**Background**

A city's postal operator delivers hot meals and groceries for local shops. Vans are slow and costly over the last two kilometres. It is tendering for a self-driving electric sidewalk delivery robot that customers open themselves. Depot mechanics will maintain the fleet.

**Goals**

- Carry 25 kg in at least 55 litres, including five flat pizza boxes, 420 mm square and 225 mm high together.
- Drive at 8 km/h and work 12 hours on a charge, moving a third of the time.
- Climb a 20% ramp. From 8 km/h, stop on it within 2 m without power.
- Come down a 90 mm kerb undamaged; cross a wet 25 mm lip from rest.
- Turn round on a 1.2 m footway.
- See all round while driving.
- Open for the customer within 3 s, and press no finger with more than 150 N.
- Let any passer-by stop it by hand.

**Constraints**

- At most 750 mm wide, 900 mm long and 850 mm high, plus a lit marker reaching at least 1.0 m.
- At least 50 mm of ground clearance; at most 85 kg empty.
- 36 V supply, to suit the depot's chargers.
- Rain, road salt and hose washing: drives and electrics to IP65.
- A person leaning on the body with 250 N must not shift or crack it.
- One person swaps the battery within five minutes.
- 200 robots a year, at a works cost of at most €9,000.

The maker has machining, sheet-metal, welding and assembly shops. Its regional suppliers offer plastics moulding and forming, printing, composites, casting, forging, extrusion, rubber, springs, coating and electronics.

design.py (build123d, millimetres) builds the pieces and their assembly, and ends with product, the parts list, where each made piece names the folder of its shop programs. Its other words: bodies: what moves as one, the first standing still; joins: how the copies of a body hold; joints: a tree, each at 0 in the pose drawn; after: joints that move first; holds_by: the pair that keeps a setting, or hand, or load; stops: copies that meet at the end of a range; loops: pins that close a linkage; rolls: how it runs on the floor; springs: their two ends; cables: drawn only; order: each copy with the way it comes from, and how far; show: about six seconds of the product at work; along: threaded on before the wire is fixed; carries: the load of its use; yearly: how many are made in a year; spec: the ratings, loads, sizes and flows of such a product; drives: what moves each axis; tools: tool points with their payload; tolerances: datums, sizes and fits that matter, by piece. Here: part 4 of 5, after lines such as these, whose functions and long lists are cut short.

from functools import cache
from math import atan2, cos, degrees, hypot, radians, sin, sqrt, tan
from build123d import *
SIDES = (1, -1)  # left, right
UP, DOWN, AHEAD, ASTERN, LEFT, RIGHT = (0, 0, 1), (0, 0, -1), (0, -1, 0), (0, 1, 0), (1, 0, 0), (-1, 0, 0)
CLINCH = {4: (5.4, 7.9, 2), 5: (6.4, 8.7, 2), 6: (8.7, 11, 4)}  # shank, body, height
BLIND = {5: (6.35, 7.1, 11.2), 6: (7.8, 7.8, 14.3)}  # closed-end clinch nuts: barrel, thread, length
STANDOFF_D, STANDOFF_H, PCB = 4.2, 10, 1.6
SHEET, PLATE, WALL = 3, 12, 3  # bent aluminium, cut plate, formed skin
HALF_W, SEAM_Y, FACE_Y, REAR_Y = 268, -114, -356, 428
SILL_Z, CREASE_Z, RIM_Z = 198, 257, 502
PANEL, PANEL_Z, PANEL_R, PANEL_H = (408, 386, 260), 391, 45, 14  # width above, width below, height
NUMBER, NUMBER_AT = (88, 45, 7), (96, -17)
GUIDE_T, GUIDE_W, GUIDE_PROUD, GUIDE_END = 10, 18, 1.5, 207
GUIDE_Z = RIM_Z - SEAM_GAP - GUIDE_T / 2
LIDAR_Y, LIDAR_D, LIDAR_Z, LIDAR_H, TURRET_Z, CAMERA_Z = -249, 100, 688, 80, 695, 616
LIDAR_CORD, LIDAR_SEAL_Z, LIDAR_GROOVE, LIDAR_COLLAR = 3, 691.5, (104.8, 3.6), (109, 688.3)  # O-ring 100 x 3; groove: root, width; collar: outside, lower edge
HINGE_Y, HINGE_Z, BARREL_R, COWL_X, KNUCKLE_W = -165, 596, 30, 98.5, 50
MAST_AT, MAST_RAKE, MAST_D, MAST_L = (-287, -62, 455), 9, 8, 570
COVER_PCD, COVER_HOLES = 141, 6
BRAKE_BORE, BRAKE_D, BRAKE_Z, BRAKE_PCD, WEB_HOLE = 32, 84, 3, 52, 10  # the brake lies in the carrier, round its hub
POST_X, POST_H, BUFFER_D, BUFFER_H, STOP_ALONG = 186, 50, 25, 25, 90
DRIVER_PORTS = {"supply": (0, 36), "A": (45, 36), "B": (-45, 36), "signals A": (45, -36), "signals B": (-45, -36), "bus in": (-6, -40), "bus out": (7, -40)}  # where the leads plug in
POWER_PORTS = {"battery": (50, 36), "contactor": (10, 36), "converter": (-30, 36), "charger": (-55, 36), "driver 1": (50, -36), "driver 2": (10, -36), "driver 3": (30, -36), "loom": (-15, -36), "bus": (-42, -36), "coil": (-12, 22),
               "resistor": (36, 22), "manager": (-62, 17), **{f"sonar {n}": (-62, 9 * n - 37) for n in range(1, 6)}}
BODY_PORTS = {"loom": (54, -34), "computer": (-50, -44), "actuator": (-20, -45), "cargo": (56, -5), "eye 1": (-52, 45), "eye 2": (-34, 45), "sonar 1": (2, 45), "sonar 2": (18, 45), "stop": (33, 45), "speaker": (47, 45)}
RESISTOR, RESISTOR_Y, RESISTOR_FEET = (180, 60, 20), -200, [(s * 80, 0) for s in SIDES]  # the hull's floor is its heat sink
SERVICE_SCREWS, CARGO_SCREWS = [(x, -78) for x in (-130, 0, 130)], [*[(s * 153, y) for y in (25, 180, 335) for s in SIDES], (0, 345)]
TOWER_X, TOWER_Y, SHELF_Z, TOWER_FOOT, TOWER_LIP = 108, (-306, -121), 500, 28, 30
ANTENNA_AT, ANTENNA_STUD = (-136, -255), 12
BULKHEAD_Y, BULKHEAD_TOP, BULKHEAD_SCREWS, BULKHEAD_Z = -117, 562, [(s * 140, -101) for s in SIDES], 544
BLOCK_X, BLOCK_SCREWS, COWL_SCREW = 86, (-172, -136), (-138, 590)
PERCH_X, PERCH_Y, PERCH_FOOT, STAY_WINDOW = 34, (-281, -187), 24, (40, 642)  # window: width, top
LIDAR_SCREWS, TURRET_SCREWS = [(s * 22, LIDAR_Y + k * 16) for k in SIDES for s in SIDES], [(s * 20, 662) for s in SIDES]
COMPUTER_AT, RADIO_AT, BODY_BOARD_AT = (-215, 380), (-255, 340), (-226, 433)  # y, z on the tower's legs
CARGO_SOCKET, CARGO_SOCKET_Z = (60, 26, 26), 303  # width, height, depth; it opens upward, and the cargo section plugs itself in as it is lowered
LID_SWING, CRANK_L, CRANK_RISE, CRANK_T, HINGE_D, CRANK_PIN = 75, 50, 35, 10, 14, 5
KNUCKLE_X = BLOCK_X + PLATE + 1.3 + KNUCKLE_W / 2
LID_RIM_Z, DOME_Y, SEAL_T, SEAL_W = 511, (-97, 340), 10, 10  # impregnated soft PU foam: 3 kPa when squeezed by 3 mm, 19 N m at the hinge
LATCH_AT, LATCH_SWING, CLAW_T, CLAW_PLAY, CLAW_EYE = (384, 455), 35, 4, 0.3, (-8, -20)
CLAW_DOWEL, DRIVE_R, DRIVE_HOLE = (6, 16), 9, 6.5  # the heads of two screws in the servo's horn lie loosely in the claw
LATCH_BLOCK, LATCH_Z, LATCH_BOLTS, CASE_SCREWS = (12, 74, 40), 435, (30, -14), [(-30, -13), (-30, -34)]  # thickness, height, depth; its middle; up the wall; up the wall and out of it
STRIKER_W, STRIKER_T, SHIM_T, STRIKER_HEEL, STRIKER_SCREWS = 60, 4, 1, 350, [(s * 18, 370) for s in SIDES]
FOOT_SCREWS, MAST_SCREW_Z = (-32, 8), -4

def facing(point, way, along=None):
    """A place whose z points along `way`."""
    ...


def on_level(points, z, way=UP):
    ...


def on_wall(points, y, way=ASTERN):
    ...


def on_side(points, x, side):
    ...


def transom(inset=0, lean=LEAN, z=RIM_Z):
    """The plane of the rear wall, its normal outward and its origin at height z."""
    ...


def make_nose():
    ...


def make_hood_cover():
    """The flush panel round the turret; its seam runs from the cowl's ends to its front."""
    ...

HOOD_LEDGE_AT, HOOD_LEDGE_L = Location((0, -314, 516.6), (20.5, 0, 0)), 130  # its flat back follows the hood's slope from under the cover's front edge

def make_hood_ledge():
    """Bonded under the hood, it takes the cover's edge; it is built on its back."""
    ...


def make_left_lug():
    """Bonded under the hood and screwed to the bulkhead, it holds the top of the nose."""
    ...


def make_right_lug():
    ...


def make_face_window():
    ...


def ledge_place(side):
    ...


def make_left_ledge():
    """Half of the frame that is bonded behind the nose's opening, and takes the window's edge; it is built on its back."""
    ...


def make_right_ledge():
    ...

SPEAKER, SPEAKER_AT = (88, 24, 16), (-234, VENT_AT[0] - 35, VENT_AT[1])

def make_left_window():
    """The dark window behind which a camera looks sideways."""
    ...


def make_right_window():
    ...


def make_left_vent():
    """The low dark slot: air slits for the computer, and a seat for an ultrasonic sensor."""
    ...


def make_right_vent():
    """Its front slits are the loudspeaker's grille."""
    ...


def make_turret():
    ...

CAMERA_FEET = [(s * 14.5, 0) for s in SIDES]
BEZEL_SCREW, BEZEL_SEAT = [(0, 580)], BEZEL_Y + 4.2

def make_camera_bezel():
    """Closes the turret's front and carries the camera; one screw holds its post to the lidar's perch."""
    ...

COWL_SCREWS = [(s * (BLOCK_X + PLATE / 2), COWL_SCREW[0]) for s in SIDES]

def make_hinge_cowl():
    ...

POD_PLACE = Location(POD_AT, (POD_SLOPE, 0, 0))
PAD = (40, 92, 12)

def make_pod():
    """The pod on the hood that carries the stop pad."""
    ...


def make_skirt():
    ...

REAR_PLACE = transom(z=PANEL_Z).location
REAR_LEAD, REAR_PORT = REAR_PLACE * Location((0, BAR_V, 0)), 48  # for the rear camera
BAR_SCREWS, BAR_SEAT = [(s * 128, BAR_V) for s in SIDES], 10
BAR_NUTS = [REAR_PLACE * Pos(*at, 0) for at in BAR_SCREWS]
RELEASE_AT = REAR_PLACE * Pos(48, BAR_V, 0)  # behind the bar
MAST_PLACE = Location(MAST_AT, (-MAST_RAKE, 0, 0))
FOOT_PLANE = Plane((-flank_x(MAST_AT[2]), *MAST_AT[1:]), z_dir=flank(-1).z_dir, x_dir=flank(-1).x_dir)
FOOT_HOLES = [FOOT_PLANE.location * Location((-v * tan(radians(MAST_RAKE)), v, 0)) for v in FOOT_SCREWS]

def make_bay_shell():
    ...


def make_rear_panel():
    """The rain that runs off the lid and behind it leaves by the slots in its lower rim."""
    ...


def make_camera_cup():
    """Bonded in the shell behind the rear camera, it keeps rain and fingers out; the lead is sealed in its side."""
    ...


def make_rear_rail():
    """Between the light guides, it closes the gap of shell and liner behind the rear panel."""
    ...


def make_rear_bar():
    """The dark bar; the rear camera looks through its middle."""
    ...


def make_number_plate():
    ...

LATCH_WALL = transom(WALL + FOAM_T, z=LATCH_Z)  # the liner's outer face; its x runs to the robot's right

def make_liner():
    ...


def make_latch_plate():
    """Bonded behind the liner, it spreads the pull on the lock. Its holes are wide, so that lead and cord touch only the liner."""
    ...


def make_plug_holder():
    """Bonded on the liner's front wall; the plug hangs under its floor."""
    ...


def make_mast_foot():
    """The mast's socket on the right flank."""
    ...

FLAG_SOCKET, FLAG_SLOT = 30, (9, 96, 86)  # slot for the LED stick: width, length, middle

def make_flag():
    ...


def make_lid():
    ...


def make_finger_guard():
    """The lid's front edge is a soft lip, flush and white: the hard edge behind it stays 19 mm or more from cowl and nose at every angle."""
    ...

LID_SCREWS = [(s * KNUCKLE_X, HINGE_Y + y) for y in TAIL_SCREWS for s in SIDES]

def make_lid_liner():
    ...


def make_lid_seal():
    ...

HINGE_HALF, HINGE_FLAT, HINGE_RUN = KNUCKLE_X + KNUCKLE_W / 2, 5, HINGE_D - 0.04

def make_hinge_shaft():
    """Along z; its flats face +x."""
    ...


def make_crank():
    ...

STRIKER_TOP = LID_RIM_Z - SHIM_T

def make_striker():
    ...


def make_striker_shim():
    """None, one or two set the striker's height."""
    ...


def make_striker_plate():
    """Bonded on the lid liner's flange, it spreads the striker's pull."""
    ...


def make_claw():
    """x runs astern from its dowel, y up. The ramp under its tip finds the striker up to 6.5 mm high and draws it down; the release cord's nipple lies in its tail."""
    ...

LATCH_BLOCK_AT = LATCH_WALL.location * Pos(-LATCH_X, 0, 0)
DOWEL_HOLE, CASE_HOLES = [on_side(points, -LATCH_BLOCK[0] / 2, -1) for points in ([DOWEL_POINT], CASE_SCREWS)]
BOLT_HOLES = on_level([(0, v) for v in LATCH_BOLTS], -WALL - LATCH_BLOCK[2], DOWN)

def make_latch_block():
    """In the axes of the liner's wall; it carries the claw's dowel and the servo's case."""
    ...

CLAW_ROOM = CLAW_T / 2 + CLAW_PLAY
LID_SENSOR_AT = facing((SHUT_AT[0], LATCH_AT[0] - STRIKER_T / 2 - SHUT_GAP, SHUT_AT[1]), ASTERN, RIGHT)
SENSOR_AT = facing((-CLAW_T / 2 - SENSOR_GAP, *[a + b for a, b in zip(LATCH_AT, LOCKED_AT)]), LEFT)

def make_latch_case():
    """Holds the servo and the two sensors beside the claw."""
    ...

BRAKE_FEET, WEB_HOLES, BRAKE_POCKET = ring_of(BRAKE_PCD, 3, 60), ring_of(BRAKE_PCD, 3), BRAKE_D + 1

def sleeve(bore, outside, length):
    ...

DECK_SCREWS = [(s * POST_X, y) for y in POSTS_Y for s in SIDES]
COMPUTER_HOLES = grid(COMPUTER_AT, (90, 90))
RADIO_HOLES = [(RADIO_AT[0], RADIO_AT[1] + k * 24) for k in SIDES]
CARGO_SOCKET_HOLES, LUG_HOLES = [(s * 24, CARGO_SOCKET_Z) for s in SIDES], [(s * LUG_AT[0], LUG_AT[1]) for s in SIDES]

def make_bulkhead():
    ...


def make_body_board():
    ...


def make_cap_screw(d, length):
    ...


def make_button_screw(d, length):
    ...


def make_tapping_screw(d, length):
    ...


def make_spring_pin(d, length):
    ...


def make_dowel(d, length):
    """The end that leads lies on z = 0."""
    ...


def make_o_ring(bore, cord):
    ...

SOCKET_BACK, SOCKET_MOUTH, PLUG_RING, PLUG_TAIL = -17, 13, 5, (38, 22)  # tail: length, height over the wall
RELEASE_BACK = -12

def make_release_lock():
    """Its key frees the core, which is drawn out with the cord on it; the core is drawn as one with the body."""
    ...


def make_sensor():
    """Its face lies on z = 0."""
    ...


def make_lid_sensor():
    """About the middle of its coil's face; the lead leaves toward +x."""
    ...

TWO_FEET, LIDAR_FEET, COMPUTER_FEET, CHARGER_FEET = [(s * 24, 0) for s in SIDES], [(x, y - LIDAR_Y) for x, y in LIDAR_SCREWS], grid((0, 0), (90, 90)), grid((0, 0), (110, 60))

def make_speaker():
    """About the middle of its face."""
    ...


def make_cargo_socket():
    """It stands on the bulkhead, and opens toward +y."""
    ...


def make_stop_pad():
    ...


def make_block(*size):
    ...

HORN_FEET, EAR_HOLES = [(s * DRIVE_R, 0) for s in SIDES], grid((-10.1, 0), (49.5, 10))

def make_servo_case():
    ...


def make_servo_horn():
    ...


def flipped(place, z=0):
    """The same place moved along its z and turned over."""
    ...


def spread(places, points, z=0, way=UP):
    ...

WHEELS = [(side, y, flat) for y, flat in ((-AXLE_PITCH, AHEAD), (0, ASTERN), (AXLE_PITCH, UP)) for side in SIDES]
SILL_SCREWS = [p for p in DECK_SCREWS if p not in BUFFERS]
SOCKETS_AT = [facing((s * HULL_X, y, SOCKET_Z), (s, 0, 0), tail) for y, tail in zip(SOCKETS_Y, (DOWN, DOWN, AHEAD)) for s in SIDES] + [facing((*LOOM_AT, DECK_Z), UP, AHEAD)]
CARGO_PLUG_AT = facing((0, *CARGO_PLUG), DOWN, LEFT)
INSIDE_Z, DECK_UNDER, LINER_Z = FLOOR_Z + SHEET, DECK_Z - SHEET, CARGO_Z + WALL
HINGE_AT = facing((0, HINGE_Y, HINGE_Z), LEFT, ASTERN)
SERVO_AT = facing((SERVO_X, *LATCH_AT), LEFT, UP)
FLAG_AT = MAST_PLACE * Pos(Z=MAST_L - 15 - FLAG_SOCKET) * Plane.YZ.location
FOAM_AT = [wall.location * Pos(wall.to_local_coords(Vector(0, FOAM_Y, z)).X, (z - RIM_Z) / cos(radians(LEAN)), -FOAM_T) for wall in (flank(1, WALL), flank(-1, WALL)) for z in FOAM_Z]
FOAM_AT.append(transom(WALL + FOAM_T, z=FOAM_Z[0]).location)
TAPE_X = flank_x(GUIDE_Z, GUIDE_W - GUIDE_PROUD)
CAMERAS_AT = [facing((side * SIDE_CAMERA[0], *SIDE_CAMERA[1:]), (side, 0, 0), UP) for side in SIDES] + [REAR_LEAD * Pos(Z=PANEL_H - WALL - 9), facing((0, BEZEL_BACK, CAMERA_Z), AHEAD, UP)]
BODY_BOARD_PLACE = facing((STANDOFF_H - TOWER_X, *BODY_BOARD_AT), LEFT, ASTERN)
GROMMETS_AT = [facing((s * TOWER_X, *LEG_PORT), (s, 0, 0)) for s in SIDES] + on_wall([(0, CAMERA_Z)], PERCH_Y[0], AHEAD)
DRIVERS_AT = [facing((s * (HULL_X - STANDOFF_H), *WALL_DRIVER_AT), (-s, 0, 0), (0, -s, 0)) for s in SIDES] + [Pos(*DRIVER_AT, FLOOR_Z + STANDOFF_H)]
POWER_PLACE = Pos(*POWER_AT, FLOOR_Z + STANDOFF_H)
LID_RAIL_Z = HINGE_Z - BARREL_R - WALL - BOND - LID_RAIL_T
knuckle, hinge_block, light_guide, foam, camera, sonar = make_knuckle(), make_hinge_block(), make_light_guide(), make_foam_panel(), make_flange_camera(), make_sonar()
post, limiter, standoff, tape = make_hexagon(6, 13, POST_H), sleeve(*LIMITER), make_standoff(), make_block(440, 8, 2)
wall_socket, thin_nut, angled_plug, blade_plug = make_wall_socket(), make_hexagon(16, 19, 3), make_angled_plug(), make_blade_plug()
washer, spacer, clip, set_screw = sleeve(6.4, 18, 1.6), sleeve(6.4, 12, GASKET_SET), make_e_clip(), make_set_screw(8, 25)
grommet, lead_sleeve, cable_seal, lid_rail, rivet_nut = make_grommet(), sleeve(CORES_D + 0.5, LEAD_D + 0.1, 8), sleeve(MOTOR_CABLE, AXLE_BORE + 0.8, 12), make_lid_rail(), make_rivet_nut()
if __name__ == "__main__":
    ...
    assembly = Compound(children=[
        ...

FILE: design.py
        *[at * make_button_screw(4, 10) for at in on_side(COMPUTER_HOLES, TOWER_X, 1) + on_side(RADIO_HOLES, -TOWER_X, -1)],  # Leg screw
        *[at * grommet for at in GROMMETS_AT],  # Grommet
        BODY_BOARD_PLACE * make_body_board(),  # Body board-1
        Location() * make_bulkhead(),  # Bulkhead-1
        *[at * make_button_screw(5, 12) for at in on_wall([(x, BULKHEAD_Z) for x, _ in COWL_SCREWS], BULKHEAD_Y)],  # Bulkhead screw
        facing((0, BULKHEAD_Y, CARGO_SOCKET_Z), ASTERN, RIGHT) * make_cargo_socket(),  # Cargo socket-1

        Location() * make_nose(),  # Nose-1
        Location() * make_hood_cover(),  # Hood cover-1
        HOOD_LEDGE_AT * make_hood_ledge(),  # Hood ledge-1
        Location() * make_left_lug(),  # Left lug-1
        Location() * make_right_lug(),  # Right lug-1
        *[at * make_tapping_screw(4.2, 16) for at in on_wall(LUG_HOLES, BULKHEAD_Y)],  # Lug screw
        Location() * make_face_window(),  # Face window-1
        ledge_place(1) * make_left_ledge(),  # Left ledge-1
        ledge_place(-1) * make_right_ledge(),  # Right ledge-1
        Location() * make_left_window(),  # Left window-1
        Location() * make_right_window(),  # Right window-1
        Location() * make_left_vent(),  # Left vent-1
        Location() * make_right_vent(),  # Right vent-1
        facing(SPEAKER_AT, RIGHT, ASTERN) * make_speaker(),  # Speaker-1
        *[at * camera for at in CAMERAS_AT],  # Camera
        *[at * make_tapping_screw(2.9, 9.5) for at in spread(CAMERAS_AT, CAMERA_FEET, -2, DOWN)],  # Camera screw
        Location() * make_pod(),  # Pod-1
        POD_PLACE * Pos(Z=-PAD[2]) * make_stop_pad(),  # Stop pad-1
        Location() * make_turret(),  # Turret-1
        Pos(0, LIDAR_Y, LIDAR_SEAL_Z) * make_o_ring(LIDAR_D, LIDAR_CORD),  # Lidar seal-1
        Location() * make_camera_bezel(),  # Camera bezel-1
        on_wall(BEZEL_SCREW, BEZEL_SEAT, AHEAD)[0] * make_button_screw(4, 40),  # Bezel screw-1
        *[at * make_button_screw(4, 10) for at in on_wall(TURRET_SCREWS, PERCH_Y[1] + 5)],  # Turret screw
        Location() * make_hinge_cowl(),  # Hinge cowl-1
        *[at * make_cap_screw(4, 12) for at in on_level(COWL_SCREWS, COWL_SCREW[1] + 4)],  # Cowl screw
        Location() * make_skirt(),  # Skirt-1
        *[at * limiter for at in on_level(DECK_SCREWS, SILL_Z)],  # Limiter
        *[at * washer for at in on_level(SILL_SCREWS, SILL_Z, DOWN) + on_level(CARGO_SCREWS, LINER_Z)],  # Washer
        *[at * make_button_screw(6, 20) for at in on_level(SILL_SCREWS, SILL_Z - 1.6, DOWN)],  # Shell screw
        *[at * make_button_screw(6, 18) for at in on_level(CARGO_SCREWS, LINER_Z + 1.6)],  # Cargo screw

        Location() * make_bay_shell(),  # Bay shell-1
        Location() * make_liner(),  # Liner-1
        Location() * make_plug_holder(),  # Plug holder-1
        CARGO_PLUG_AT * blade_plug,  # Cargo plug-1
        *[at * foam for at in FOAM_AT],  # Foam panel
        *[Location((0, 0, GUIDE_Z), (0, 90 - 90 * s, 0)) * light_guide for s in SIDES],  # Light guide
        *[facing((s * TAPE_X, 120, GUIDE_Z), (-s, 0, 0), ASTERN) * tape for s in SIDES],  # LED tape
        Pos(0, REAR_Y - 1 - GUIDE_W / 2, GUIDE_Z) * make_rear_rail(),  # Rear rail-1
        REAR_LEAD * make_camera_cup(),  # Camera cup-1
        RELEASE_AT * make_release_lock(),  # Release lock-1
        flipped(RELEASE_AT, -WALL) * thin_nut,  # Release nut-1
        REAR_PLACE * make_rear_panel(),  # Rear panel-1
        REAR_PLACE * make_rear_bar(),  # Rear bar-1
        *[at * rivet_nut for at in BAR_NUTS],  # Rivet nut
        *[at * Pos(Z=BAR_SEAT) * make_button_screw(4, 20) for at in BAR_NUTS],  # Bar screw
        REAR_PLACE * Pos(*NUMBER_AT, PANEL_H) * make_number_plate(),  # Number plate-1
        LATCH_WALL.location * make_latch_plate(),  # Latch plate-1
        LATCH_BLOCK_AT * make_latch_block(),  # Latch block-1
        *[LATCH_BLOCK_AT * at * make_cap_screw(5, 50) for at in BOLT_HOLES],  # Latch bolt
        facing((CLAW_ROOM + LATCH_BLOCK[0], *LATCH_AT), RIGHT) * make_dowel(*CLAW_DOWEL),  # Claw dowel-1
        Location() * make_latch_case(),  # Latch case-1
        *[LATCH_BLOCK_AT * at * make_tapping_screw(4.2, 25) for at in CASE_HOLES],  # Latch screw
        LID_SENSOR_AT * make_lid_sensor(),  # Lid sensor-1
        SENSOR_AT * make_sensor(),  # Latch sensor-1
        SERVO_AT * make_servo_case(),  # Latch servo-1
        SERVO_AT * make_servo_horn(),  # Servo horn-1
        *[at * make_tapping_screw(3.5, 9.5) for at in spread([SERVO_AT], EAR_HOLES, 2.5)],  # Servo screw
        facing((0, *LATCH_AT), LEFT, ASTERN) * make_claw(),  # Claw-1
        *[at * make_cap_screw(3, 5) for at in spread([SERVO_AT], HORN_FEET, 17)],  # Claw screw
        Location() * make_mast_foot(),  # Mast foot-1
        *[at * make_tapping_screw(4.2, 13) for at in [flipped(hole, -WALL) for hole in FOOT_HOLES]],  # Wall screw
        MAST_PLACE * Pos(Z=-15) * sleeve(5, MAST_D, MAST_L),  # Mast-1
        MAST_PLACE * facing((0, -MAST_D / 2 - 9.5, MAST_SCREW_Z), AHEAD) * make_tapping_screw(2.9, 9.5),  # Mast screw-1
        FLAG_AT * make_flag(),  # Flag-1
        FLAG_AT * Pos(4, FLAG_SLOT[2], -4) * make_block(FLAG_SLOT[0] - 0.1, FLAG_SLOT[1] - FLAG_SLOT[0], 8),  # Flag lamp-1

        Location() * make_lid(),  # Lid-1
        Location() * make_finger_guard(),  # Finger guard-1
        Location() * make_lid_liner(),  # Lid liner-1
        Pos(Z=LID_RIM_Z - SEAL_T) * make_lid_seal(),  # Lid seal-1
        *[HINGE_AT * Pos(Z=s * KNUCKLE_X) * knuckle for s in SIDES],  # Knuckle
        *[Pos(s * KNUCKLE_X, HINGE_Y, LID_RAIL_Z) * lid_rail for s in SIDES],  # Lid rail
        *[at * make_button_screw(6, 25) for at in on_level(LID_SCREWS, LID_RAIL_Z, DOWN)],  # Lid screw
        *[facing((s * KNUCKLE_X, HINGE_Y - HINGE_FLAT - 25, HINGE_Z), AHEAD) * set_screw for s in SIDES],  # Set screw
        facing((0, HINGE_Y, HINGE_Z), LEFT, AHEAD) * make_hinge_shaft(),  # Hinge shaft-1
        facing((0, HINGE_Y, HINGE_Z), RIGHT, AHEAD) * make_crank(),  # Crank-1
        Pos(0, HINGE_Y, HINGE_Z + 12) * make_spring_pin(CRANK_PIN, 24),  # Crank pin-1
        Location() * make_striker(),  # Striker-1
        Pos(Z=STRIKER_TOP) * make_striker_shim(),  # Striker shim-1
        Pos(Z=LID_RIM_Z + WALL) * make_striker_plate(),  # Striker plate-1
        *[at * make_button_screw(5, 16) for at in on_level(STRIKER_SCREWS, STRIKER_TOP - STRIKER_T, DOWN)],  # Striker screw
    ])


# ======== The product
def c(name, *numbers):
    """Copies of a piece by number: none for the first, two for a run."""
    first, last = (numbers[0], numbers[-1]) if numbers else (1, 1)
    return [f"{name}-{n}" for n in range(first, last + 1)]


def nth(name, n, each):
    """The copies of a piece that belong to the n-th wheel or side."""
    return c(name, each * (n - 1) + 1, each * n)


def made(folder, material, finish, **more):
    return {"folder": folder, "material": material, "finish": finish, **more}


def bought(name, material, finish, grams, *threads):
    return {"bought": name, "material": material, "finish": finish, "grams": grams, **({"threads": list(threads)} if threads else {})}


def thread(d, z0, z1, at=(0, 0), male=False):
    return {"male": male, "d": d, "pitch": {3: 0.5, 4: 0.7, 5: 0.8, 6: 1}.get(d, 1.5), "from": [*at, z0], "to": [*at, z1]}


def feet(d, points, depth=8):
    return [thread(d, 0, depth, at) for at in points]


def put(copies, way=None, travel=0):
    return {"put": copies, **({"from": list(way), "travel": travel} if way else {})}


def group(name, *steps):
    return {"group": name, "steps": list(steps)}


def joined(how, copies, *others):
    return [[a, b, how] for a in copies for b in others]


def run(d, *corners, arm=None, on_arm=0, radius=None, finish="black rubber"):
    """A cable along straight runs with round bends; its first `on_arm` corners move with the body `arm`, and a corner's fourth number is its own radius."""
    points, radii, through = [Vector(*tuple(p)[:3]) for p in corners], [(*p, radius or 4 * d)[3] for p in corners], []
    for k, point in enumerate(points):
        body = arm if k < on_arm else "frame"
        legs = [b - a for a, b in zip(points[max(k - 1, 0):k + 1], points[max(k - 1, 0) + 1:k + 2])]
        reach = 0
        if len(legs) == 2:
            room = [leg.length * (0.95 if end else 0.48) for leg, end in zip(legs, (k == 1, k == len(points) - 2))]
            reach = min(radii[k] * tan(radians(legs[0].get_angle(legs[1]) / 2)), *room)
        for way, leg in zip((-1, 1), legs):
            through.append([body, [round(v, 1) for v in point + leg.normalized() * way * reach], [round(v, 3) for v in leg.normalized()]])
    return {"d": d, "finish": finish, "through": through}


def arch(d, start, end, z, **more):
    """Up from one terminal, across at height z and down to the other."""
    return run(d, start, (*start[:2], z), (*end[:2], z), end, **more)


WHITE, DARK, BLACK_METAL, BRIGHT = "#ecebe6 plastic", "#15161a plastic", "#202226 paint", "aluminium"
SHEET_AL, BAR_AL = "aluminium 5052-H32", "aluminium 6061-T6"
SIDE_NAME = {1: "left", -1: "right"}
WHEEL_NAMES = [f"{row} {SIDE_NAME[side]} wheel" for row in ("front", "middle", "rear") for side in SIDES]
ARMS = ["left bogie", "right bogie"] * 2 + ["rear axle"] * 2
HUB_MOTOR = "frameless hub motor set 36 V 250 W, 27 slots, 30 poles, 6 N m rated, 22 N m peak"
BRAKE = "flat spring-applied brake 5.5 N m, 84 x 16, hollow, hexagon drive; coil 36 V 18 W to release, held with 1.8 W"
ACTUATOR = "spindle actuator 12 V 3 A, 500 N, 650 N peak, 25 mm/s, stroke 65, IP66, pushes and pulls, with end switches, Hall counter and a holding brake that slips at 700 N"
SERVO = "hobby servo standard 60 g, digital, 180 deg, 2 N m, with round aluminium horn"
LIDAR = "spinning lidar, 60 m, 12 V 10 W, IP67"
WALL_SOCKET = "panel socket M16, rear mount with O-ring and pigtails, 3 poles of 25 A and 8 signal poles, IP67"
KEY_SWITCH = "panel key switch 16 mm, 2 positions, maintained, 48 V 1 A, IP67"
BREATHER = "pressure-equalising vent M16 with ePTFE membrane, O-ring and lock nut, IP67; the membrane bursts at 20 kPa and frees a 10 mm bore"
DRAIN = "one-way drain plug M16 with O-ring and slotted lock nut, IP66"
RELEASE = "keyed emergency release lock 16 mm with pull-out core and 1.5 mm cord, stainless"
ANTENNA = "combination puck antenna for LTE, WLAN and GNSS, 54 x 16, stud M12, with gasket and coaxial leads, IP67"

PIECES = {
    "Nose": made("nose", "ASA", WHITE),
    "Skirt": made("skirt", "ASA", WHITE),
    "Bay shell": made("bay_shell", "ASA", WHITE),
    "Rear panel": made("rear_panel", "ASA", WHITE),
    "Lid": made("lid", "ASA", WHITE),
    "Liner": made("liner", "ABS", "#8d9094 plastic"),
    "Lid liner": made("lid_liner", "ABS", "#8d9094 plastic"),
    "Face window": made("face_window", "acrylic", "#15161a clear"),
    "Number plate": made("number_plate", "acrylic", DARK),
    "Light guide": made("light_guide", "acrylic", "#ff5a5a plastic"),
    "Flag": made("flag", "acrylic", "#ff3838 plastic"),
    "Turret": made("turret", "ASA", "#ecebe6 paint"),
    "Camera bezel": made("camera_bezel", "PA12", "#ecebe6 paint"),
    "Hinge cowl": made("hinge_cowl", "PA12", "#ecebe6 paint"),
    "Hood cover": made("hood_cover", "ASA", WHITE),
    "Pod": made("pod", "PA12", "#ecebe6 paint"),
    "Hatch": made("hatch", "PA12", "#ecebe6 paint"),
    "Mast foot": made("mast_foot", "ASA", DARK),
    "Left window": made("left_window", "PA12", DARK),
    "Right window": made("right_window", "PA12", DARK),
    "Left vent": made("left_vent", "PA12", DARK),
    "Right vent": made("right_vent", "PA12", DARK),
    "Rear bar": made("rear_bar", "PA12", DARK),
    "Latch case": made("latch_case", "ASA", DARK),
    "Left lug": made("left_lug", "ASA", DARK),
    "Right lug": made("right_lug", "ASA", DARK),
    "Plug holder": made("plug_holder", "ASA", DARK),
    "Shelf collar": made("shelf_collar", "PA12", DARK),
    "Foam panel": made("foam_panel", "foam", "grey plastic"),
    "Lid seal": made("lid_seal", "foam", "black rubber"),
    "Deck gasket": made("deck_gasket", "foam", "black rubber"),
    "Door gasket": made("door_gasket", "foam", "black rubber"),
    "Service gasket": made("service_gasket", "foam", "black rubber"),
    "Tyre": made("tyre", "rubber NR", "black rubber"),
    "Hub shell": made("hub_shell", "aluminium A356", BLACK_METAL),
    "Hub cover": made("hub_cover", "aluminium A356", BLACK_METAL),
    "Axle": made("axle", "alloy steel 42CrMo4", "nickel"),
    "Stator carrier": made("stator_carrier", BAR_AL, BRIGHT),
    "Axle cap": made("axle_cap", "aluminium 6063-T6", BRIGHT),
    "Rocker": made("rocker", BAR_AL, BLACK_METAL),
    "Thrust washer": made("thrust_washer", "stainless steel 304", "stainless steel"),
    "Pivot sleeve": made("pivot_sleeve", "stainless steel 303", "stainless steel"),
    "Clamp plate": made("clamp_plate", "mild steel S235", "zinc steel"),
    "Pivot flange": made("pivot_flange", BAR_AL, BLACK_METAL),
    "Pivot shaft": made("pivot_shaft", "alloy steel 42CrMo4", "nickel"),
    "Rear beam": made("rear_beam", "spring steel", "blackened steel"),
    "Pivot block": made("pivot_block", BAR_AL, "black anodised aluminium"),
    "Axle seat": made("axle_seat", "aluminium 6063-T6", BRIGHT),
    "Hanger": made("hanger", BAR_AL, BLACK_METAL),
    "Beam pin": made("beam_pin", "stainless steel 303", "stainless steel"),
    "Hull pan": made("hull_pan", SHEET_AL, BLACK_METAL),
    "Bow": made("bow", SHEET_AL, BLACK_METAL),
    "Stern": made("stern", SHEET_AL, BLACK_METAL),
    "Hull rim": made("hull_rim", SHEET_AL, BLACK_METAL),
    "Deck": made("deck", SHEET_AL, BRIGHT),
    "Service cover": made("service_cover", SHEET_AL, BRIGHT),
    "Tie bar": made("tie_bar", BAR_AL, BRIGHT),
    "Cross tube": made("cross_tube", BAR_AL, BRIGHT),
    "Lid rail": made("lid_rail", BAR_AL, BRIGHT),
    "Left leg": made("left_leg", SHEET_AL, BRIGHT),
    "Right leg": made("right_leg", SHEET_AL, BRIGHT),
    "Shelf": made("shelf", SHEET_AL, BRIGHT),
    "Perch stay": made("perch_stay", SHEET_AL, BRIGHT),
    "Lidar perch": made("lidar_perch", SHEET_AL, BRIGHT),
    "Bulkhead": made("bulkhead", SHEET_AL, BRIGHT),
    "Face carrier": made("face_carrier", SHEET_AL, BLACK_METAL),
    "Actuator fork": made("ram_fork", "aluminium 6063-T6", BRIGHT),
    "Battery case": made("battery_case", "aluminium 6063-T6", BRIGHT),
    "Battery end": made("battery_end", SHEET_AL, BRIGHT),
    "Battery door": made("battery_door", SHEET_AL, BLACK_METAL),
    "Battery rail": made("battery_rail", "acetal (POM)", "black plastic"),
    "Hinge block": made("hinge_block", BAR_AL, BRIGHT),
    "Knuckle": made("knuckle", BAR_AL, "#ecebe6 paint"),
    "Hinge shaft": made("hinge_shaft", "alloy steel 42CrMo4", "nickel"),
    "Crank": made("crank", "stainless steel 304", "stainless steel"),
    "Striker": made("striker", "stainless steel 304", "stainless steel"),
    "Claw": made("claw", "stainless steel 304", "stainless steel"),
    "Driver board": made("driver_board", "FR4", "green plastic"),
    "Power board": made("power_board", "FR4", "green plastic"),
    "Body board": made("body_board", "FR4", "green plastic"),
    "Eye board": made("eye_board", "FR4", "black plastic"),
    "Hall board": made("hall_board", "FR4", "green plastic"),
    "Hull rib": made("hull_rib", SHEET_AL, BLACK_METAL),
    "Stop bracket": made("stop_bracket", "aluminium 6063-T6", BLACK_METAL),
    "Left ledge": made("left_ledge", "ASA", DARK),
    "Right ledge": made("right_ledge", "ASA", DARK),
    "Hood ledge": made("hood_ledge", "ASA", DARK),
    "Rear rail": made("rear_rail", "acrylic", DARK),
    "Camera cup": made("camera_cup", "PA12", DARK),
    "Lid spring": made("lid_spring", "spring steel", "zinc steel"),
    "Hook sleeve": made("hook_sleeve", "stainless steel 303", "stainless steel"),
    "Latch block": made("latch_block", BAR_AL, BRIGHT),
    "Latch plate": made("latch_plate", SHEET_AL, BRIGHT),
    "Striker plate": made("striker_plate", SHEET_AL, BRIGHT),
    "Striker shim": made("striker_shim", "stainless steel 304", "stainless steel"),

    "Stator": bought(HUB_MOTOR, "electrical steel and copper", "copper", 1050),
    "Magnet ring": bought(HUB_MOTOR, "steel and NdFeB", "nickel", 485),
    "Brake": bought(BRAKE, "steel and copper", "zinc steel", 440, *[thread(3, BRAKE_Z, BRAKE_Z + 6, at) for at in BRAKE_FEET]),
    "Brake disc": bought(BRAKE, "steel with friction linings", "dark grey paint", 35),
    "Actuator case": bought(ACTUATOR, "aluminium", BRIGHT, 900),
    "Actuator rod": bought(ACTUATOR, "stainless steel", "stainless steel", 200),
    "Latch servo": bought(SERVO, "pa6, glass-filled", "black plastic", 58),
    "Servo horn": bought(SERVO, "aluminium", BRIGHT, 6, *[thread(3, 17, 13.5, at) for at in HORN_FEET]),
    "Latch sensor": bought("inductive proximity switch 6.5 x 16, flush, range 2 mm, 12 V 10 mA, NPN, IP67", "stainless steel", "stainless steel", 4),
    "Lid sensor": bought("flat inductive proximity switch 32 x 20 x 8, flush, range 7 mm, 12 V 15 mA, NPN, IP67", "zinc", "nickel", 18),
    "Release lock": bought(RELEASE, "stainless steel", "stainless steel", 35, thread(16, 0, RELEASE_BACK, male=True)),
    "Release nut": bought(RELEASE, "stainless steel", "stainless steel", 2.6, thread(16, 0, 3)),
    "Finger guard": bought("finger-guard lip profile 20 x 3 with bonding flange, white EPDM 50 Shore A, cut to length", "rubber", "#ecebe6 plastic", 65),
    "Lidar housing": bought(LIDAR, "aluminium", "#d9d9d6 paint", 750, *feet(4, LIDAR_FEET, 11)),
    "Lidar window": bought(LIDAR, "PC", "#0b0b0e plastic", 80),
    "Camera": bought("wide-angle flange camera, 12 V 2 W, IP67, coaxial lead", "aluminium", "black paint", 25),
    "Ultrasonic sensor": bought("ultrasonic range sensor, 12 V, 16 mm, IP67", "PBT-GF30", "black plastic", 12),
    "Computer": bought("sealed GPU computer with its fan outside on the fins, IP65, 12 V 40 W, with CAN, Ethernet, camera links and inertial unit", "aluminium", "dark grey paint", 900, *feet(4, COMPUTER_FEET)),
    "Radio unit": bought("LTE, WLAN and GNSS unit with antenna sockets, 12 V 5 W", "ABS", "black plastic", 130, *feet(4, TWO_FEET)),
    "Antenna": bought(ANTENNA, "ASA", "black plastic", 70, thread(ANTENNA_STUD, 0, -14, male=True)),
    "Antenna nut": bought(ANTENNA, "brass, nickel plated", "nickel", 4.5, thread(ANTENNA_STUD, 0, 4)),
    "Speaker": bought("boxed oval loudspeaker with amplifier, 12 V 5 W, IP67", "ABS", "black plastic", 45),
    "Contactor": bought("sealed DC contactor 100 A, coil 12 V 2 W", "PA6-GF30", "black plastic", 190, *feet(4, TWO_FEET)),
    "Converter": bought("potted DC-DC converter 36 V to 12 V, 20 A", "aluminium", BRIGHT, 290, *feet(4, TWO_FEET)),
    "Braking resistor": bought("flat aluminium-housed braking resistor 2.2 ohm, 300 W on a heat sink, 1 kW for 10 s, with thermal fuse and leads", "aluminium", BRIGHT, 380, *feet(4, RESISTOR_FEET)),
    "Breather": bought(BREATHER, "PA6", "black plastic", 3, thread(16, 0, -10, male=True)),
    "Breather nut": bought(BREATHER, "brass, nickel plated", "nickel", 2.8, thread(16, 0, 3)),
    "Drain valve": bought(DRAIN, "PA6", "black plastic", 3, thread(16, 0, -10, male=True)),
    "Drain nut": bought(DRAIN, "brass, nickel plated", "nickel", 2.8, thread(16, 0, 3)),
    "Charging receiver": bought("wireless charging receiver 42 V 300 W, potted", "PA6-GF30", "black plastic", 380, *feet(4, CHARGER_FEET)),
    "Cell block": bought("lithium-ion cell block 10S7P 21700, 36 V 35 Ah, with thermistors", "lithium-ion cells", "blue plastic", 5200),
    "Battery manager": bought("battery protection and management module 10S 80 A, with fuse, soft start, key input, CAN and thermistor inputs", "aluminium", BRIGHT, 190),
    "Battery socket": bought("blind-mate battery socket 2 + 6 poles, 80 A, floating by 2 mm", "PA6-GF30", "black plastic", 110, *feet(4, TWO_FEET)),
    "Battery plug": bought("blind-mate battery plug 2 + 6 poles, 80 A", "PA6-GF30", "black plastic", 45, *feet(4, TWO_FEET, 6)),

    "Stop pad": bought("latching stop switch pad, 2 NC contacts, 12 V 2 A, IP67", "PC", "#0e0e10 plastic", 60),
    "LED tape": bought("red LED tape 12 V 4 W, 8 x 440, IP65", "polyimide", "white plastic", 12),
    "Flag lamp": bought("red LED stick 12 V 2 W, potted", "PC", "#ff3838 plastic", 6),
    "Mast": bought("glass-fibre tube 8 x 5", "GFRP", "black plastic", 34),
    "Cargo socket": bought("sealed blind-mate socket, 8 poles of 5 A and a coaxial contact, floating by 2 mm, with pigtails", "PA6-GF30", "black plastic", 50, *feet(4, TWO_FEET)),
    "Cargo plug": bought("sealed blind-mate plug, 8 poles of 5 A and a coaxial contact, with its harness", "PA6-GF30", "black plastic", 25, *feet(4, TWO_FEET, 6)),
    "Wall socket": bought(WALL_SOCKET, "brass, nickel plated", "nickel", 26, thread(16, -SHEET, SOCKET_MOUTH, male=True)),
    "Socket nut": bought(WALL_SOCKET, "brass, nickel plated", "nickel", 2.8, thread(16, 0, 3)),
    "Angled plug": bought("field-assembled angled cable plug M16 with screw ring and gland, releasable crimp contacts, 3 poles of 25 A and 8 signal poles, IP67", "PA66 and brass", "black plastic", 24, thread(16, PLUG_RING, SOCKET_MOUTH)),
    "Main switch": bought(KEY_SWITCH, "stainless steel", "stainless steel", 28, thread(16, 0, -14, male=True)),
    "Main switch nut": bought(KEY_SWITCH, "stainless steel", "stainless steel", 2.6, thread(16, 0, 3)),
    "Post": bought("hexagon standoff M6 x 50, female-female, 13 across flats, stainless", "stainless steel", "stainless steel", 47, thread(6, 0, POST_H)),
    "Limiter": bought("compression limiter for M6, 6.4 x 10 x 3, stainless", "stainless steel", "stainless steel", 1.1),
    "Stop sleeve": bought("stainless round spacer M10 x 40, plain, outside 20", "stainless steel", "blackened steel", 72),
    "Standoff": bought("closed-end clinch standoff M3, 10 long, barrel 4.2, thread 4 deep", "zinc steel", "zinc steel", 0.94, thread(3, STANDOFF_H, STANDOFF_H - 4)),
    **{f"Blind nut M{d}": bought(f"self-clinching closed-end nut M{d}, steel", "zinc steel", "zinc steel", grams, thread(d, -0.9, BLIND[d][1] - 0.9)) for d, grams in ((5, 2.1), (6, 4.6))},
    "Rivet nut": bought("blind rivet nut M4, flat head, sheet 0.5-3, steel", "zinc steel", "zinc steel", 1.4, thread(4, -5.5, -10)),
    "Buffer": bought("polyurethane stop buffer 25 x 25, 90 Shore A, stud M6 x 18", "rubber", "black rubber", 23, thread(6, 0, -18, male=True)),
    "Grommet": {**bought("nylon snap bushing for a 20 mm hole, bore 17, 3 mm panel", "PA66", "black plastic", 1), "flexible": True},
    "Lead sleeve": bought("silicone cable sleeve 6 x 8, 8 long", "silicone", "black rubber", 0.2),
    "Cable seal": bought("silicone seal for a 7 mm cable in a 10 mm bore, 12 long", "silicone", "black rubber", 0.75),
    "Shaft seal": bought("rotary shaft seal 17 x 30 x 7, type A, nbr", "rubber", "black rubber", 7.4),
    "Key": bought("parallel key DIN6885 A 6 x 6 x 14, steel C45", "steel C45", "bright steel", 3.6),
    "Pivot bush": bought("flanged composite bush 30 x 34 x 16, flange 42", "mild steel strip with sintered bronze and PTFE lining", "tin-plated steel", 31.3),
    "Leaf dowel": bought("hardened dowel pin 8 m6 x 20, steel, ISO 8734", "hardened steel, 60 HRC", "ground steel", 7.9),
    "Claw dowel": bought("hardened dowel pin 6 m6 x 16, stainless, ISO 8734", "hardened stainless steel", "ground steel", 3.5),
    "Beam bush": bought("flanged composite bush 16 x 18 x 17, flange 24", "mild steel strip with sintered bronze and PTFE lining", "tin-plated steel", 8.3),
    "Hinge bush": bought("flanged composite bush 14 x 16 x 12, flange 22", "mild steel strip with sintered bronze and PTFE lining", "tin-plated steel", 5.5),
    "Crank pin": bought("slotted spring pin ISO 8752 5 x 24, heavy duty, 17.54 kN", "spring steel", "zinc steel", 2.2),
    "Foot pin": bought("grooved clevis pin 6, grip 62, for an E-clip", "steel C45", "zinc steel", 15.5),
    "Tip pin": bought("grooved clevis pin 6, grip 62, for an E-clip", "steel C45", "zinc steel", 15.5),
    "Washer": bought("large or penny washer ISO7093 M6, 18 x 1.6, zinc steel", "mild steel", "zinc steel", 2.8),
    "End washer": bought("large or penny washer ISO7093 M10, 30 x 2.5, zinc steel", "mild steel", "zinc steel", 12.2),
    "Set screw": {"bought": "ISO4026 M8x25", "finish": "#ecebe6 paint"},
    "Bezel screw": {"bought": "ISO7380 M4x40", "finish": "#ecebe6 paint"},
    "Bar screw": {"bought": "ISO7380 M4x20", "finish": "blackened steel"},
    "Stop screw": {"bought": "ISO4762 M10x60", "finish": "blackened steel"},
    **{name: {"bought": standard} for standard, names in {
        "BEARING 6003": ["Hub bearing inner", "Hub bearing outer"],
        "ORING 128x2": ["O-ring"],
        "ORING 100x3": ["Lidar seal"],
        **{f"CLINCH M{d}": [f"Clinch nut M{d}"] for d in CLINCH},
        "DIN6799 4": ["Clip"],
        "ISO7089 M6": ["Gasket spacer"],
        "ISO7040 M6": ["Seat nut", "Buffer nut"],
        "ISO4762 M3x5": ["Claw screw"],
        "ISO4762 M4x12": ["Cowl screw"],
        "ISO4762 M4x16": ["Case screw"],
        "ISO4762 M5x50": ["Latch bolt"],
        "ISO4762 M6x14": ["Door screw"],
        "ISO4762 M6x25": ["Cap screw"],
        "ISO4762 M6x50": ["Seat bolt"],
        "ISO4762 M10x20": ["End screw"],
        "ISO7045 M3x5": ["Board screw"],
        "ISO7045 M3x8": ["Brake screw"],
        "ISO7380 M4x10": ["Unit screw", "Receiver screw", "Plug screw", "Leg screw", "Turret screw"],
        "ISO7380 M4x12": ["Cover screw", "Lidar screw"],
        "ISO7380 M5x10": ["Frame screw"],
        "ISO7380 M5x12": ["Bulkhead screw", "Tie screw"],
        "ISO7380 M5x16": ["Striker screw"],
        "ISO7380 M6x14": ["Service screw", "Rim screw"],
        "ISO7380 M6x16": ["Flange screw", "Hanger screw", "Block screw"],
        "ISO7380 M6x18": ["Cargo screw"],
        "ISO7380 M6x20": ["Deck screw", "Shell screw"],
        "ISO7380 M6x25": ["Lid screw"],
        "ISO7380 M8x30": ["Leaf screw"],
        "TAPPING 2.9x9.5": ["Camera screw", "Mast screw"],
        "TAPPING 3.5x9.5": ["Servo screw"],
        "TAPPING 4.2x13": ["Wall screw"],
        "TAPPING 4.2x16": ["Rail screw", "Lug screw"],
        "TAPPING 4.2x25": ["Latch screw"],
    }.items() for name in names},
}


def clamp_screws(n):
    return nth("Cap screw", n, 4) if n <= 4 else nth("Seat bolt", n - 4, 4)


def wheel_fixed(n):
    names = ("Axle", "Key", "Lead sleeve", "Cable seal", "Stator carrier", "Stator", "Brake", "Hall board", "Axle cap")
    return [*[f"{name}-{n}" for name in names], *nth("Hub bearing inner", n, 2), *nth("Brake screw", n, 3), *clamp_screws(n)]


def wheel_turning(n):
    return [*[f"{name}-{n}" for name in ("Hub shell", "Hub cover", "Tyre", "Magnet ring", "Brake disc", "Shaft seal", "O-ring")], *nth("Hub bearing outer", n, 2), *nth("Cover screw", n, COVER_HOLES)]


def wheel_joins(n):
    pairs = [("Lead sleeve", "Axle", "press"), ("Cable seal", "Axle", "press"), ("Stator carrier", "Axle", "press"), ("Stator", "Stator carrier", "glue"), ("Hall board", "Stator", "glue"),
             ("Magnet ring", "Hub shell", "glue"), ("Tyre", "Hub shell", "press"), ("Shaft seal", "Hub cover", "press"), *[("Axle cap", "Axle", "clamp")] * (n <= 4)]
    seats = zip(nth("Hub bearing outer", n, 2), (f"Hub shell-{n}", f"Hub cover-{n}"))
    return [*[[f"{a}-{n}", f"{b}-{n}", how] for a, b, how in pairs], *[[*pair, "press"] for pair in seats]]


def wheel_steps(n):
    side, _, flat = WHEELS[n - 1]
    out, inward = (side, 0, 0), (-side, 0, 0)
    rings = [c("Hub bearing inner", k) + c("Hub bearing outer", k) for k in (2 * n - 1, 2 * n)]
    return [
        group(f"stator {n}", put(c("Axle", n)), put(c("Key", n) + c("Lead sleeve", n), flat, 10), put(c("Cable seal", n), inward, 15), put(c("Stator carrier", n), out, 40), put(c("Stator", n), inward, 100),
              put(c("Brake", n) + c("Brake disc", n), out, 30), put(nth("Brake screw", n, 3), inward, 15), put(c("Hall board", n), inward, 70)),
        group(f"cover {n}", put(c("Hub cover", n)), put(c("Shaft seal", n), out, 25), put(rings[1], out, 15), put(c("O-ring", n), out, 12)),
        group(f"wheel {n}", put(c("Hub shell", n)), put(rings[0], inward, 50), put(c("Magnet ring", n), inward, 45), put(c("Tyre", n), inward, 60), put([f"@stator {n}"], inward, 60),
              put([f"@cover {n}"], inward, 75), put(nth("Cover screw", n, COVER_HOLES), inward, 15)),
        put([f"@wheel {n}"], out, 60), put(c("Axle cap", n), flat, 35), put(clamp_screws(n), flat, 65),
    ]


def bogie_steps(n):
    side = SIDES[n - 1]
    out, inward = (side, 0, 0), (-side, 0, 0)
    inner, outer = nth("Pivot bush", n, 2)
    return [
        group(f"bogie {n}", put(c("Rocker", n)), put([inner], inward, 20), put([outer], out, 20), put(nth("Stop sleeve", n, 2), inward, 10), put(nth("Stop screw", n, 2), inward, 65)),
        put(c("Pivot sleeve", n), out, 55), put([f"@bogie {n}"], out, 100), put(c("Thrust washer", n), out, 10), put(c("End screw", n), out, 25),
    ]


def flank_steps(n):
    """What goes into the hull's left or right wall, once the shaft has lined up the flanges."""
    side = SIDES[n - 1]
    out, inward, screws = (side, 0, 0), (-side, 0, 0), nth("Flange screw", n, 4)
    return [
        *[{"put": pair, "path": [[-20 * side, 0, 0], [0, 15 * side * way, 0], [0, 0, 130]]} for pair, way in ((screws[::3], 1), (screws[1:3], -1))],
        put(nth("Standoff", 2 + n, 4), out, 15), put(c("Driver board", n), inward, 10), put(nth("Board screw", 2 + n, 4), inward, 10),
    ]


def cheek_steps(n):
    """What goes into the nose's left or right wall."""
    inward, name = (-SIDES[n - 1], 0, 0), SIDE_NAME[SIDES[n - 1]].title()
    return [put(c(f"{name} window") + c(f"{name} vent"), inward, 30), put(c("Camera", n) + c("Ultrasonic sensor", 5 + n), inward, 20), put(nth("Camera screw", n, 2), inward, 15)]


WALL_OUT, WALL_IN = tuple(transom().z_dir), tuple(-transom().z_dir)
MAST_UP, POD_UP = tuple(Plane(MAST_PLACE).z_dir), tuple(Plane(POD_PLACE).z_dir)
ORDER = [
    put(c("Hull pan")), put(c("Bow"), AHEAD, 60), put(c("Stern"), ASTERN, 20), put(c("Hull rib", 1, 4), UP, 130), put(c("Stop bracket", 1), LEFT, 10), put(c("Stop bracket", 2), RIGHT, 10),
    group("rim", put(c("Hull rim")), put(c("Clinch nut M6", 1, 8), DOWN, 10)), put(["@rim"], UP, 20),
    put(c("Standoff", 1, 8), DOWN, 15), put(c("Blind nut M6", 11, 12), AHEAD, 10), put(c("Main switch"), ASTERN, 35), put(c("Main switch nut"), AHEAD, 35),
    put(c("Breather", 1, 2), ASTERN, 15), put(c("Breather nut", 1, 2), AHEAD, 15), put(c("Drain valve"), DOWN, 15), put(c("Drain nut"), UP, 15),
    put(c("Ultrasonic sensor", 1, 3), ASTERN, 20), *[{"put": c("Ultrasonic sensor", n), "path": [[0, -35, 0], [-60 * side, 0, 0], [0, 0, 100]]} for n, side in enumerate(SIDES, 4)],
    put(c("Pivot flange", 1), LEFT, 10), put(c("Cross tube"), RIGHT, 335), put(c("Pivot shaft"), LEFT, 500), put(c("Pivot flange", 2), RIGHT, 110), *flank_steps(1), *flank_steps(2),
    put(c("Hanger", 1, 2) + c("Buffer", 5, 6) + c("Charging receiver"), DOWN, 20), put(c("Hanger screw", 1, 8) + c("Buffer nut", 1, 2) + c("Receiver screw", 1, 4), UP, 20),
    put(c("Battery rail", 1, 2) + c("Contactor") + c("Converter") + c("Battery socket") + c("Braking resistor"), UP, 140), put(c("Rail screw", 1, 4) + c("Unit screw", 1, 8), DOWN, 20),
    put(c("Driver board", 3) + c("Power board"), UP, 140), put(c("Board screw", 1, 8), UP, 10),
    *[step for k, side in enumerate(SIDES) for step in (put(c("Wall socket", 1, 6)[k::2], (-side, 0, 0), 20), put(c("Socket nut", 1, 6)[k::2], (side, 0, 0), 15))],
    *bogie_steps(1), *bogie_steps(2),
    group("rear axle", put(c("Pivot block")), put(c("Beam bush", 1), ASTERN, 20), put(c("Beam bush", 2), AHEAD, 20), put(c("Leaf dowel", 1, 2), DOWN, 15),
          put(c("Rear beam"), DOWN, 10), put(c("Clamp plate"), DOWN, 10), put(c("Leaf screw", 1, 4), DOWN, 35), put(c("Axle seat", 1, 2), UP, 10), *wheel_steps(5), *wheel_steps(6), put(c("Seat nut", 1, 8), DOWN, 15)),
    put(["@rear axle"], DOWN, 110), put(c("Beam pin"), ASTERN, 80), put(c("End washer"), AHEAD, 10), put(c("End screw", 3), AHEAD, 25), *[step for n in range(1, 5) for step in wheel_steps(n)],
    group("deck", put(c("Deck")), put(c("Blind nut M5", 1, 8) + c("Blind nut M6", 1, 10) + c("Tie bar"), DOWN, 10), put(c("Wall socket", 7), DOWN, 20), put(c("Socket nut", 7), UP, 15), put(c("Angled plug", 7), UP, 15)),
    put(c("Deck gasket"), UP, 10), put(c("Gasket spacer", 1, 10) + c("Gasket spacer", 23, 30), UP, 10), put(["@deck"], UP, 20), put(c("Post", 1, 10)[::2], LEFT, 40), put(c("Post", 1, 10)[1::2], RIGHT, 40), put(c("Deck screw", 1, 10) + c("Rim screw", 1, 8), UP, 25),
    group("face", put(c("Face carrier")), put(c("Standoff", 21, 28), ASTERN, 15), put(c("Eye board", 1, 2), AHEAD, 10), put(c("Board screw", 21, 28), AHEAD, 10)),
    put(["@face"], UP, 20), put(c("Actuator fork"), UP, 20), put(c("Frame screw", 5, 6) + c("Tie screw", 1, 2), UP, 15),
    put(c("Actuator case") + c("Actuator rod"), UP, 40), put(c("Hook sleeve", 1), LEFT, 10), put(c("Foot pin"), LEFT, 70), put(c("Hook sleeve", 2), RIGHT, 22), put(c("Clip", 1), UP, 10), put(c("Lid spring", 1, 2), UP, 20),
    group("stay", put(c("Perch stay")), put(c("Clinch nut M5", 3, 4), UP, 10), put(c("Clinch nut M4", 1, 2), AHEAD, 10)),
    group("perch", put(c("Lidar perch")), put(c("Clinch nut M5", 1, 2), UP, 10), put(c("Clinch nut M4", 3), ASTERN, 10), put(c("Grommet", 3), AHEAD, 10), put(["@stay"], ASTERN, 60), put(c("Lidar housing") + c("Lidar window"), UP, 10), put(c("Lidar screw", 1, 4), DOWN, 15)),
    group("left leg", put(c("Left leg")), put(c("Grommet", 1), LEFT, 15)),
    group("right leg", put(c("Right leg")), put(c("Standoff", 17, 20) + c("Grommet", 2), RIGHT, 15)),
    group("tower", put(c("Shelf")), put(c("Shelf collar") + c("Antenna"), UP, 20), put(c("Antenna nut"), DOWN, 15), put(c("Clinch nut M5", 5, 6) + c("Hinge block", 1, 2) + ["@perch"], UP, 20),
          put(c("Frame screw", 9, 12), DOWN, 15), put(["@left leg", "@right leg"], DOWN, 20),
          put(c("Block screw", 1, 4) + c("Frame screw", 13, 14), DOWN, 20), put(c("Hinge bush", 1), LEFT, 15), put(c("Hinge bush", 2), RIGHT, 15),
          {"put": c("Body board") + c("Radio unit"), "path": [[10, 0, 0], [0, -170, 0]]}, {"put": c("Board screw", 17, 20), "path": [[35, 0, 0], [0, -170, 0]]}, put(c("Computer"), AHEAD, 160),
          put(c("Leg screw", 1, 4), LEFT, 15), put(c("Leg screw", 5, 6), RIGHT, 15)),
    put(["@tower"], UP, 400), put(c("Frame screw", 1, 4) + c("Tie screw", 3, 4), UP, 15),
    put(c("Skirt"), ASTERN, 520),
    group("nose", put(c("Nose")), put(c("Hood ledge") + c("Left lug") + c("Right lug"), DOWN, 20), put(c("Hood cover"), UP, 20), put(c("Left ledge") + c("Right ledge"), ASTERN, 20), put(c("Face window"), AHEAD, 20),
          *cheek_steps(1), *cheek_steps(2), put(c("Speaker"), LEFT, 20), put(c("Pod"), POD_UP, 30), put(c("Stop pad"), POD_UP, 20)),
    put(["@nose"], AHEAD, 260), put(c("Limiter", 1, 6), DOWN, 10), put(c("Limiter", 7, 10), DOWN, 10), put(c("Buffer", 1, 4), DOWN, 20), put(c("Washer", 1, 6), DOWN, 10), put(c("Shell screw", 1, 6), DOWN, 25),
    put(c("Angled plug", 1, 6)[::2], LEFT, 15), put(c("Angled plug", 1, 6)[1::2], RIGHT, 15),
    group("bulkhead", put(c("Bulkhead")), put(c("Cargo socket"), ASTERN, 20), put(c("Plug screw", 5, 6), AHEAD, 15)),
    {"put": ["@bulkhead"], "path": [[0, 25, 0], [0, 0, 520]]}, put(c("Frame screw", 7, 8), UP, 15), put(c("Bulkhead screw", 1, 2) + c("Lug screw", 1, 2), ASTERN, 20),
    group("claw", put(c("Latch block")), put(c("Claw dowel"), RIGHT, 20), put(c("Claw"), RIGHT, 10)),
    group("latch", put(c("Latch case")), put(c("Latch sensor"), LEFT, 20), put(c("Latch servo") + c("Servo horn"), LEFT, 70), put(c("Servo screw", 1, 4) + c("Claw screw", 1, 2), LEFT, 40),
          put(c("Lid sensor"), UP, 25), put(["@claw"], LEFT, 30), put(c("Latch screw", 1, 2), LEFT, 30)),
    group("latch plate", put(c("Latch plate")), put(c("Clinch nut M5", 7, 8), WALL_OUT, 10)), group("striker plate", put(c("Striker plate")), put(c("Clinch nut M5", 9, 10), UP, 10)),
    group("cargo plug", put(c("Plug holder")), put(c("Cargo plug"), DOWN, 10), put(c("Plug screw", 3, 4), UP, 40)),
    group("liner", put(c("Liner")), put(["@cargo plug"], AHEAD, 20), put(["@latch plate"] + c("Rear rail"), WALL_OUT, 20), put(["@latch"], WALL_IN, 20), put(c("Latch bolt", 1, 2), WALL_IN, 55)),
    group("cargo section", put(c("Bay shell")), put(c("Rivet nut", 1, 2) + c("Camera cup") + c("Release lock"), WALL_OUT, 20), put(c("Release nut"), WALL_IN, 15),
          put(c("Mast foot"), tuple(FOOT_PLANE.z_dir), 10), put(c("Wall screw", 1, 2), tuple(-FOOT_PLANE.z_dir), 15),
          put(c("Foam panel", 1, 2), RIGHT, 30), put(c("Foam panel", 3, 4), LEFT, 30), put(c("Foam panel", 5), AHEAD, 30), put(c("Light guide", 1, 2), UP, 20),
          put(c("LED tape", 1), RIGHT, 10), put(c("LED tape", 2), LEFT, 10), put(["@liner"], UP, 270)),
    put(c("Service gasket"), UP, 10), put(c("Gasket spacer", 11, 20), UP, 10), put(c("Service cover"), UP, 20), put(c("Service screw", 1, 3), UP, 20),
    put(["@cargo section"], UP, 360), put(c("Washer", 7, 13), UP, 10), put(c("Cargo screw", 1, 7), UP, 25),
    group("lid skin", put(c("Lid")), put(c("Finger guard"), AHEAD, 20)),
    group("lid", put(c("Lid liner")), put(c("Knuckle", 1, 2) + ["@striker plate"], UP, 10), put(c("Lid rail", 1, 2) + c("Striker shim") + c("Lid seal"), DOWN, 70), put(c("Striker"), DOWN, 10),
          put(c("Lid screw", 1, 4) + c("Striker screw", 1, 2), DOWN, 30), put(["@lid skin"], UP, 110)),
    put(c("Crank"), ASTERN, 60), put(c("Hook sleeve", 3), LEFT, 22), put(c("Tip pin"), LEFT, 70), put(c("Hook sleeve", 4), RIGHT, 22), put(c("Clip", 2), UP, 12),
    {"put": ["@lid"], "path": [[0, 12, 0], [0, 2.7, 3], [0, 0, 160]]}, put(c("Hinge shaft"), LEFT, 310), put(c("Set screw", 1, 2), AHEAD, 26), put(c("Crank pin"), UP, 30),
    group("rear panel", put(c("Rear panel")), put(c("Number plate"), WALL_OUT, 10)), group("rear bar", put(c("Rear bar")), put(c("Camera", 3), WALL_IN, 20), put(c("Camera screw", 5, 6), WALL_IN, 15)),
    put(["@rear panel"], WALL_OUT, 20), put(["@rear bar"], WALL_OUT, 30), put(c("Bar screw", 1, 2), WALL_OUT, 25),
    group("turret", put(c("Turret")), put(c("Lidar seal"), UP, 10)), put(["@turret"], UP, 240), put(c("Turret screw", 1, 2), ASTERN, 15), put(c("Hinge cowl"), UP, 220), put(c("Cowl screw", 1, 2), UP, 35),
    group("bezel", put(c("Camera bezel")), put(c("Camera", 4), ASTERN, 15), put(c("Camera screw", 7, 8), ASTERN, 15)), put(["@bezel"], AHEAD, 45), put(c("Bezel screw"), AHEAD, 45),
    group("flag", put(c("Flag")), put(c("Flag lamp"), LEFT, 15), put(c("Mast"), tuple(-Vector(MAST_UP)), 40)), put(["@flag"], MAST_UP, 60), put(c("Mast screw"), tuple(-Plane(MAST_PLACE).y_dir), 15),
    group("battery end", put(c("Battery end")), put(c("Battery plug"), AHEAD, 10), put(c("Plug screw", 1, 2), ASTERN, 15)),
    group("cells", put(c("Cell block")), put(c("Battery manager"), AHEAD, 10)),
    group("battery", put(c("Battery case")), put(["@cells"], ASTERN, 230), put(["@battery end"], AHEAD, 10), put(c("Case screw", 1, 4), AHEAD, 20), put(c("Door gasket"), ASTERN, 10),
          put(c("Gasket spacer", 21, 22), ASTERN, 10), put(c("Battery door"), ASTERN, 10), put(c("Hatch"), ASTERN, 10), put(c("Case screw", 5, 8), ASTERN, 60)),
    put(["@battery"], ASTERN, 380), put(c("Door screw", 1, 2), ASTERN, 20),
]

JOINS = [
    *joined("weld", c("Bow") + c("Stern"), "Hull pan-1", "Hull rim-1"), *joined("weld", c("Hull rim") + c("Hull rib", 1, 4) + c("Stop bracket", 1, 2), "Hull pan-1"),
    *joined("crimp", c("Standoff", 1, 16), "Hull pan-1"), *joined("crimp", c("Standoff", 17, 20), "Right leg-1"), *joined("crimp", c("Standoff", 21, 28), "Face carrier-1"),
    *joined("crimp", c("Blind nut M5", 1, 8) + c("Blind nut M6", 1, 10), "Deck-1"), *joined("crimp", c("Blind nut M6", 11, 12), "Stern-1"), *joined("crimp", c("Rivet nut", 1, 2), "Bay shell-1"),
    *joined("press", c("Clinch nut M5", 1, 2) + c("Clinch nut M4", 3), "Lidar perch-1"), *joined("press", c("Clinch nut M5", 3, 4) + c("Clinch nut M4", 1, 2), "Perch stay-1"), *joined("press", c("Clinch nut M5", 5, 6), "Shelf-1"),
    *joined("press", c("Clinch nut M6", 1, 8), "Hull rim-1"), *joined("press", c("Clinch nut M5", 7, 8), "Latch plate-1"), *joined("press", c("Clinch nut M5", 9, 10), "Striker plate-1"),
    *joined("glue", c("Hanger", 1, 2) + c("Pivot flange", 1, 2) + c("Charging receiver") + c("Unit screw", 1, 8) + c("Rail screw", 1, 4), "Hull pan-1"),
    *joined("glue", c("Blind nut M5", 1, 8) + c("Blind nut M6", 1, 10), "Deck-1"), *joined("glue", c("Blind nut M6", 11, 12), "Stern-1"),
    *joined("glue", c("Pivot flange", 1, 2), "Cross tube-1"), ["Tie bar-1", "Deck-1", "glue"], ["Battery door-1", "Battery case-1", "glue"],
    *joined("glue", c("Ultrasonic sensor", 1, 3), "Bow-1"), *joined("glue", c("Ultrasonic sensor", 4, 5), "Stern-1"),
    ["Ultrasonic sensor-6", "Left vent-1", "glue"], *joined("glue", c("Ultrasonic sensor", 7) + c("Speaker"), "Right vent-1"),
    *[join for n in range(1, 7) for join in wheel_joins(n)],
    *[join for n in (1, 2) for join in joined("press", nth("Pivot bush", n, 2), f"Rocker-{n}")], ["Claw dowel-1", "Latch block-1", "press"], *joined("glue", c("Lid sensor") + c("Latch sensor"), "Latch case-1"),
    *joined("press", c("Beam bush", 1, 2) + c("Leaf dowel", 1, 2), "Pivot block-1"), *[[f"Hinge bush-{n}", f"Hinge block-{n}", "press"] for n in (1, 2)],
    *[[f"Grommet-{n}", f"{name}-1", "snap"] for n, name in enumerate(("Left leg", "Right leg", "Lidar perch"), 1)], ["Shelf collar-1", "Shelf-1", "glue"],
    ["Crank pin-1", "Hinge shaft-1", "press"], ["Clip-1", "Foot pin-1", "snap"], ["Clip-2", "Tip pin-1", "snap"],
    *joined("glue", [f"{name}-1" for name in ("Hood ledge", "Left lug", "Right lug", "Left ledge", "Right ledge", "Left window", "Right window", "Left vent", "Right vent", "Pod")], "Nose-1"), ["Stop pad-1", "Pod-1", "glue"],
    ["Hood cover-1", "Hood ledge-1", "glue"], *joined("glue", c("Face window"), "Left ledge-1", "Right ledge-1"),
    ["Lidar seal-1", "Turret-1", "press"],  # the ring is 1.2 larger than its groove's root
    *joined("glue", c("Rear panel") + c("Foam panel", 1, 5) + c("Light guide", 1, 2) + c("Rear rail") + c("Camera cup"), "Bay shell-1"),
    *joined("glue", c("Light guide", 1, 2) + c("Rear rail") + c("Foam panel", 1, 5) + c("Plug holder") + c("Latch plate"), "Liner-1"),
    *[[f"LED tape-{n}", f"Light guide-{n}", "glue"] for n in (1, 2)], ["Number plate-1", "Rear panel-1", "glue"],
    *joined("glue", c("Lid") + c("Lid seal") + c("Lid rail", 1, 2) + c("Striker plate"), "Lid liner-1"), ["Finger guard-1", "Lid-1", "glue"], *joined("glue", c("Mast") + c("Flag lamp"), "Flag-1"),
    *joined("glue", c("Battery case") + c("Battery manager"), "Cell block-1"), ["Door gasket-1", "Battery door-1", "glue"],
]


def driver_port(n, name):
    return tuple((DRIVERS_AT[n - 1] * Pos(*DRIVER_PORTS[name], PCB + 1)).position)


def power_port(name):
    return tuple((POWER_PLACE * Pos(*POWER_PORTS[name], PCB + 1)).position)


def wall_lead(d, start, z, end, x, **more):
    """From a board on the floor up to height z, and to a board on the wall, where it turns in from x."""
    x *= 1 if end[0] > 0 else -1
    return run(d, start, (*start[:2], z), (x, end[1] - 70, z), (x, *end[1:]), end, **more)


def body_port(name, x=STANDOFF_H + PCB + 1 - TOWER_X):
    return (x, *[a + b for a, b in zip(BODY_BOARD_AT, BODY_PORTS[name])])


def socket_back(n, further=0):
    return tuple((SOCKETS_AT[n - 1] * Pos(Z=SOCKET_BACK - further)).position)


def plug_tail(n, further=0):
    return tuple((SOCKETS_AT[n - 1] * Pos(PLUG_TAIL[0] + further, 0, PLUG_TAIL[1])).position)
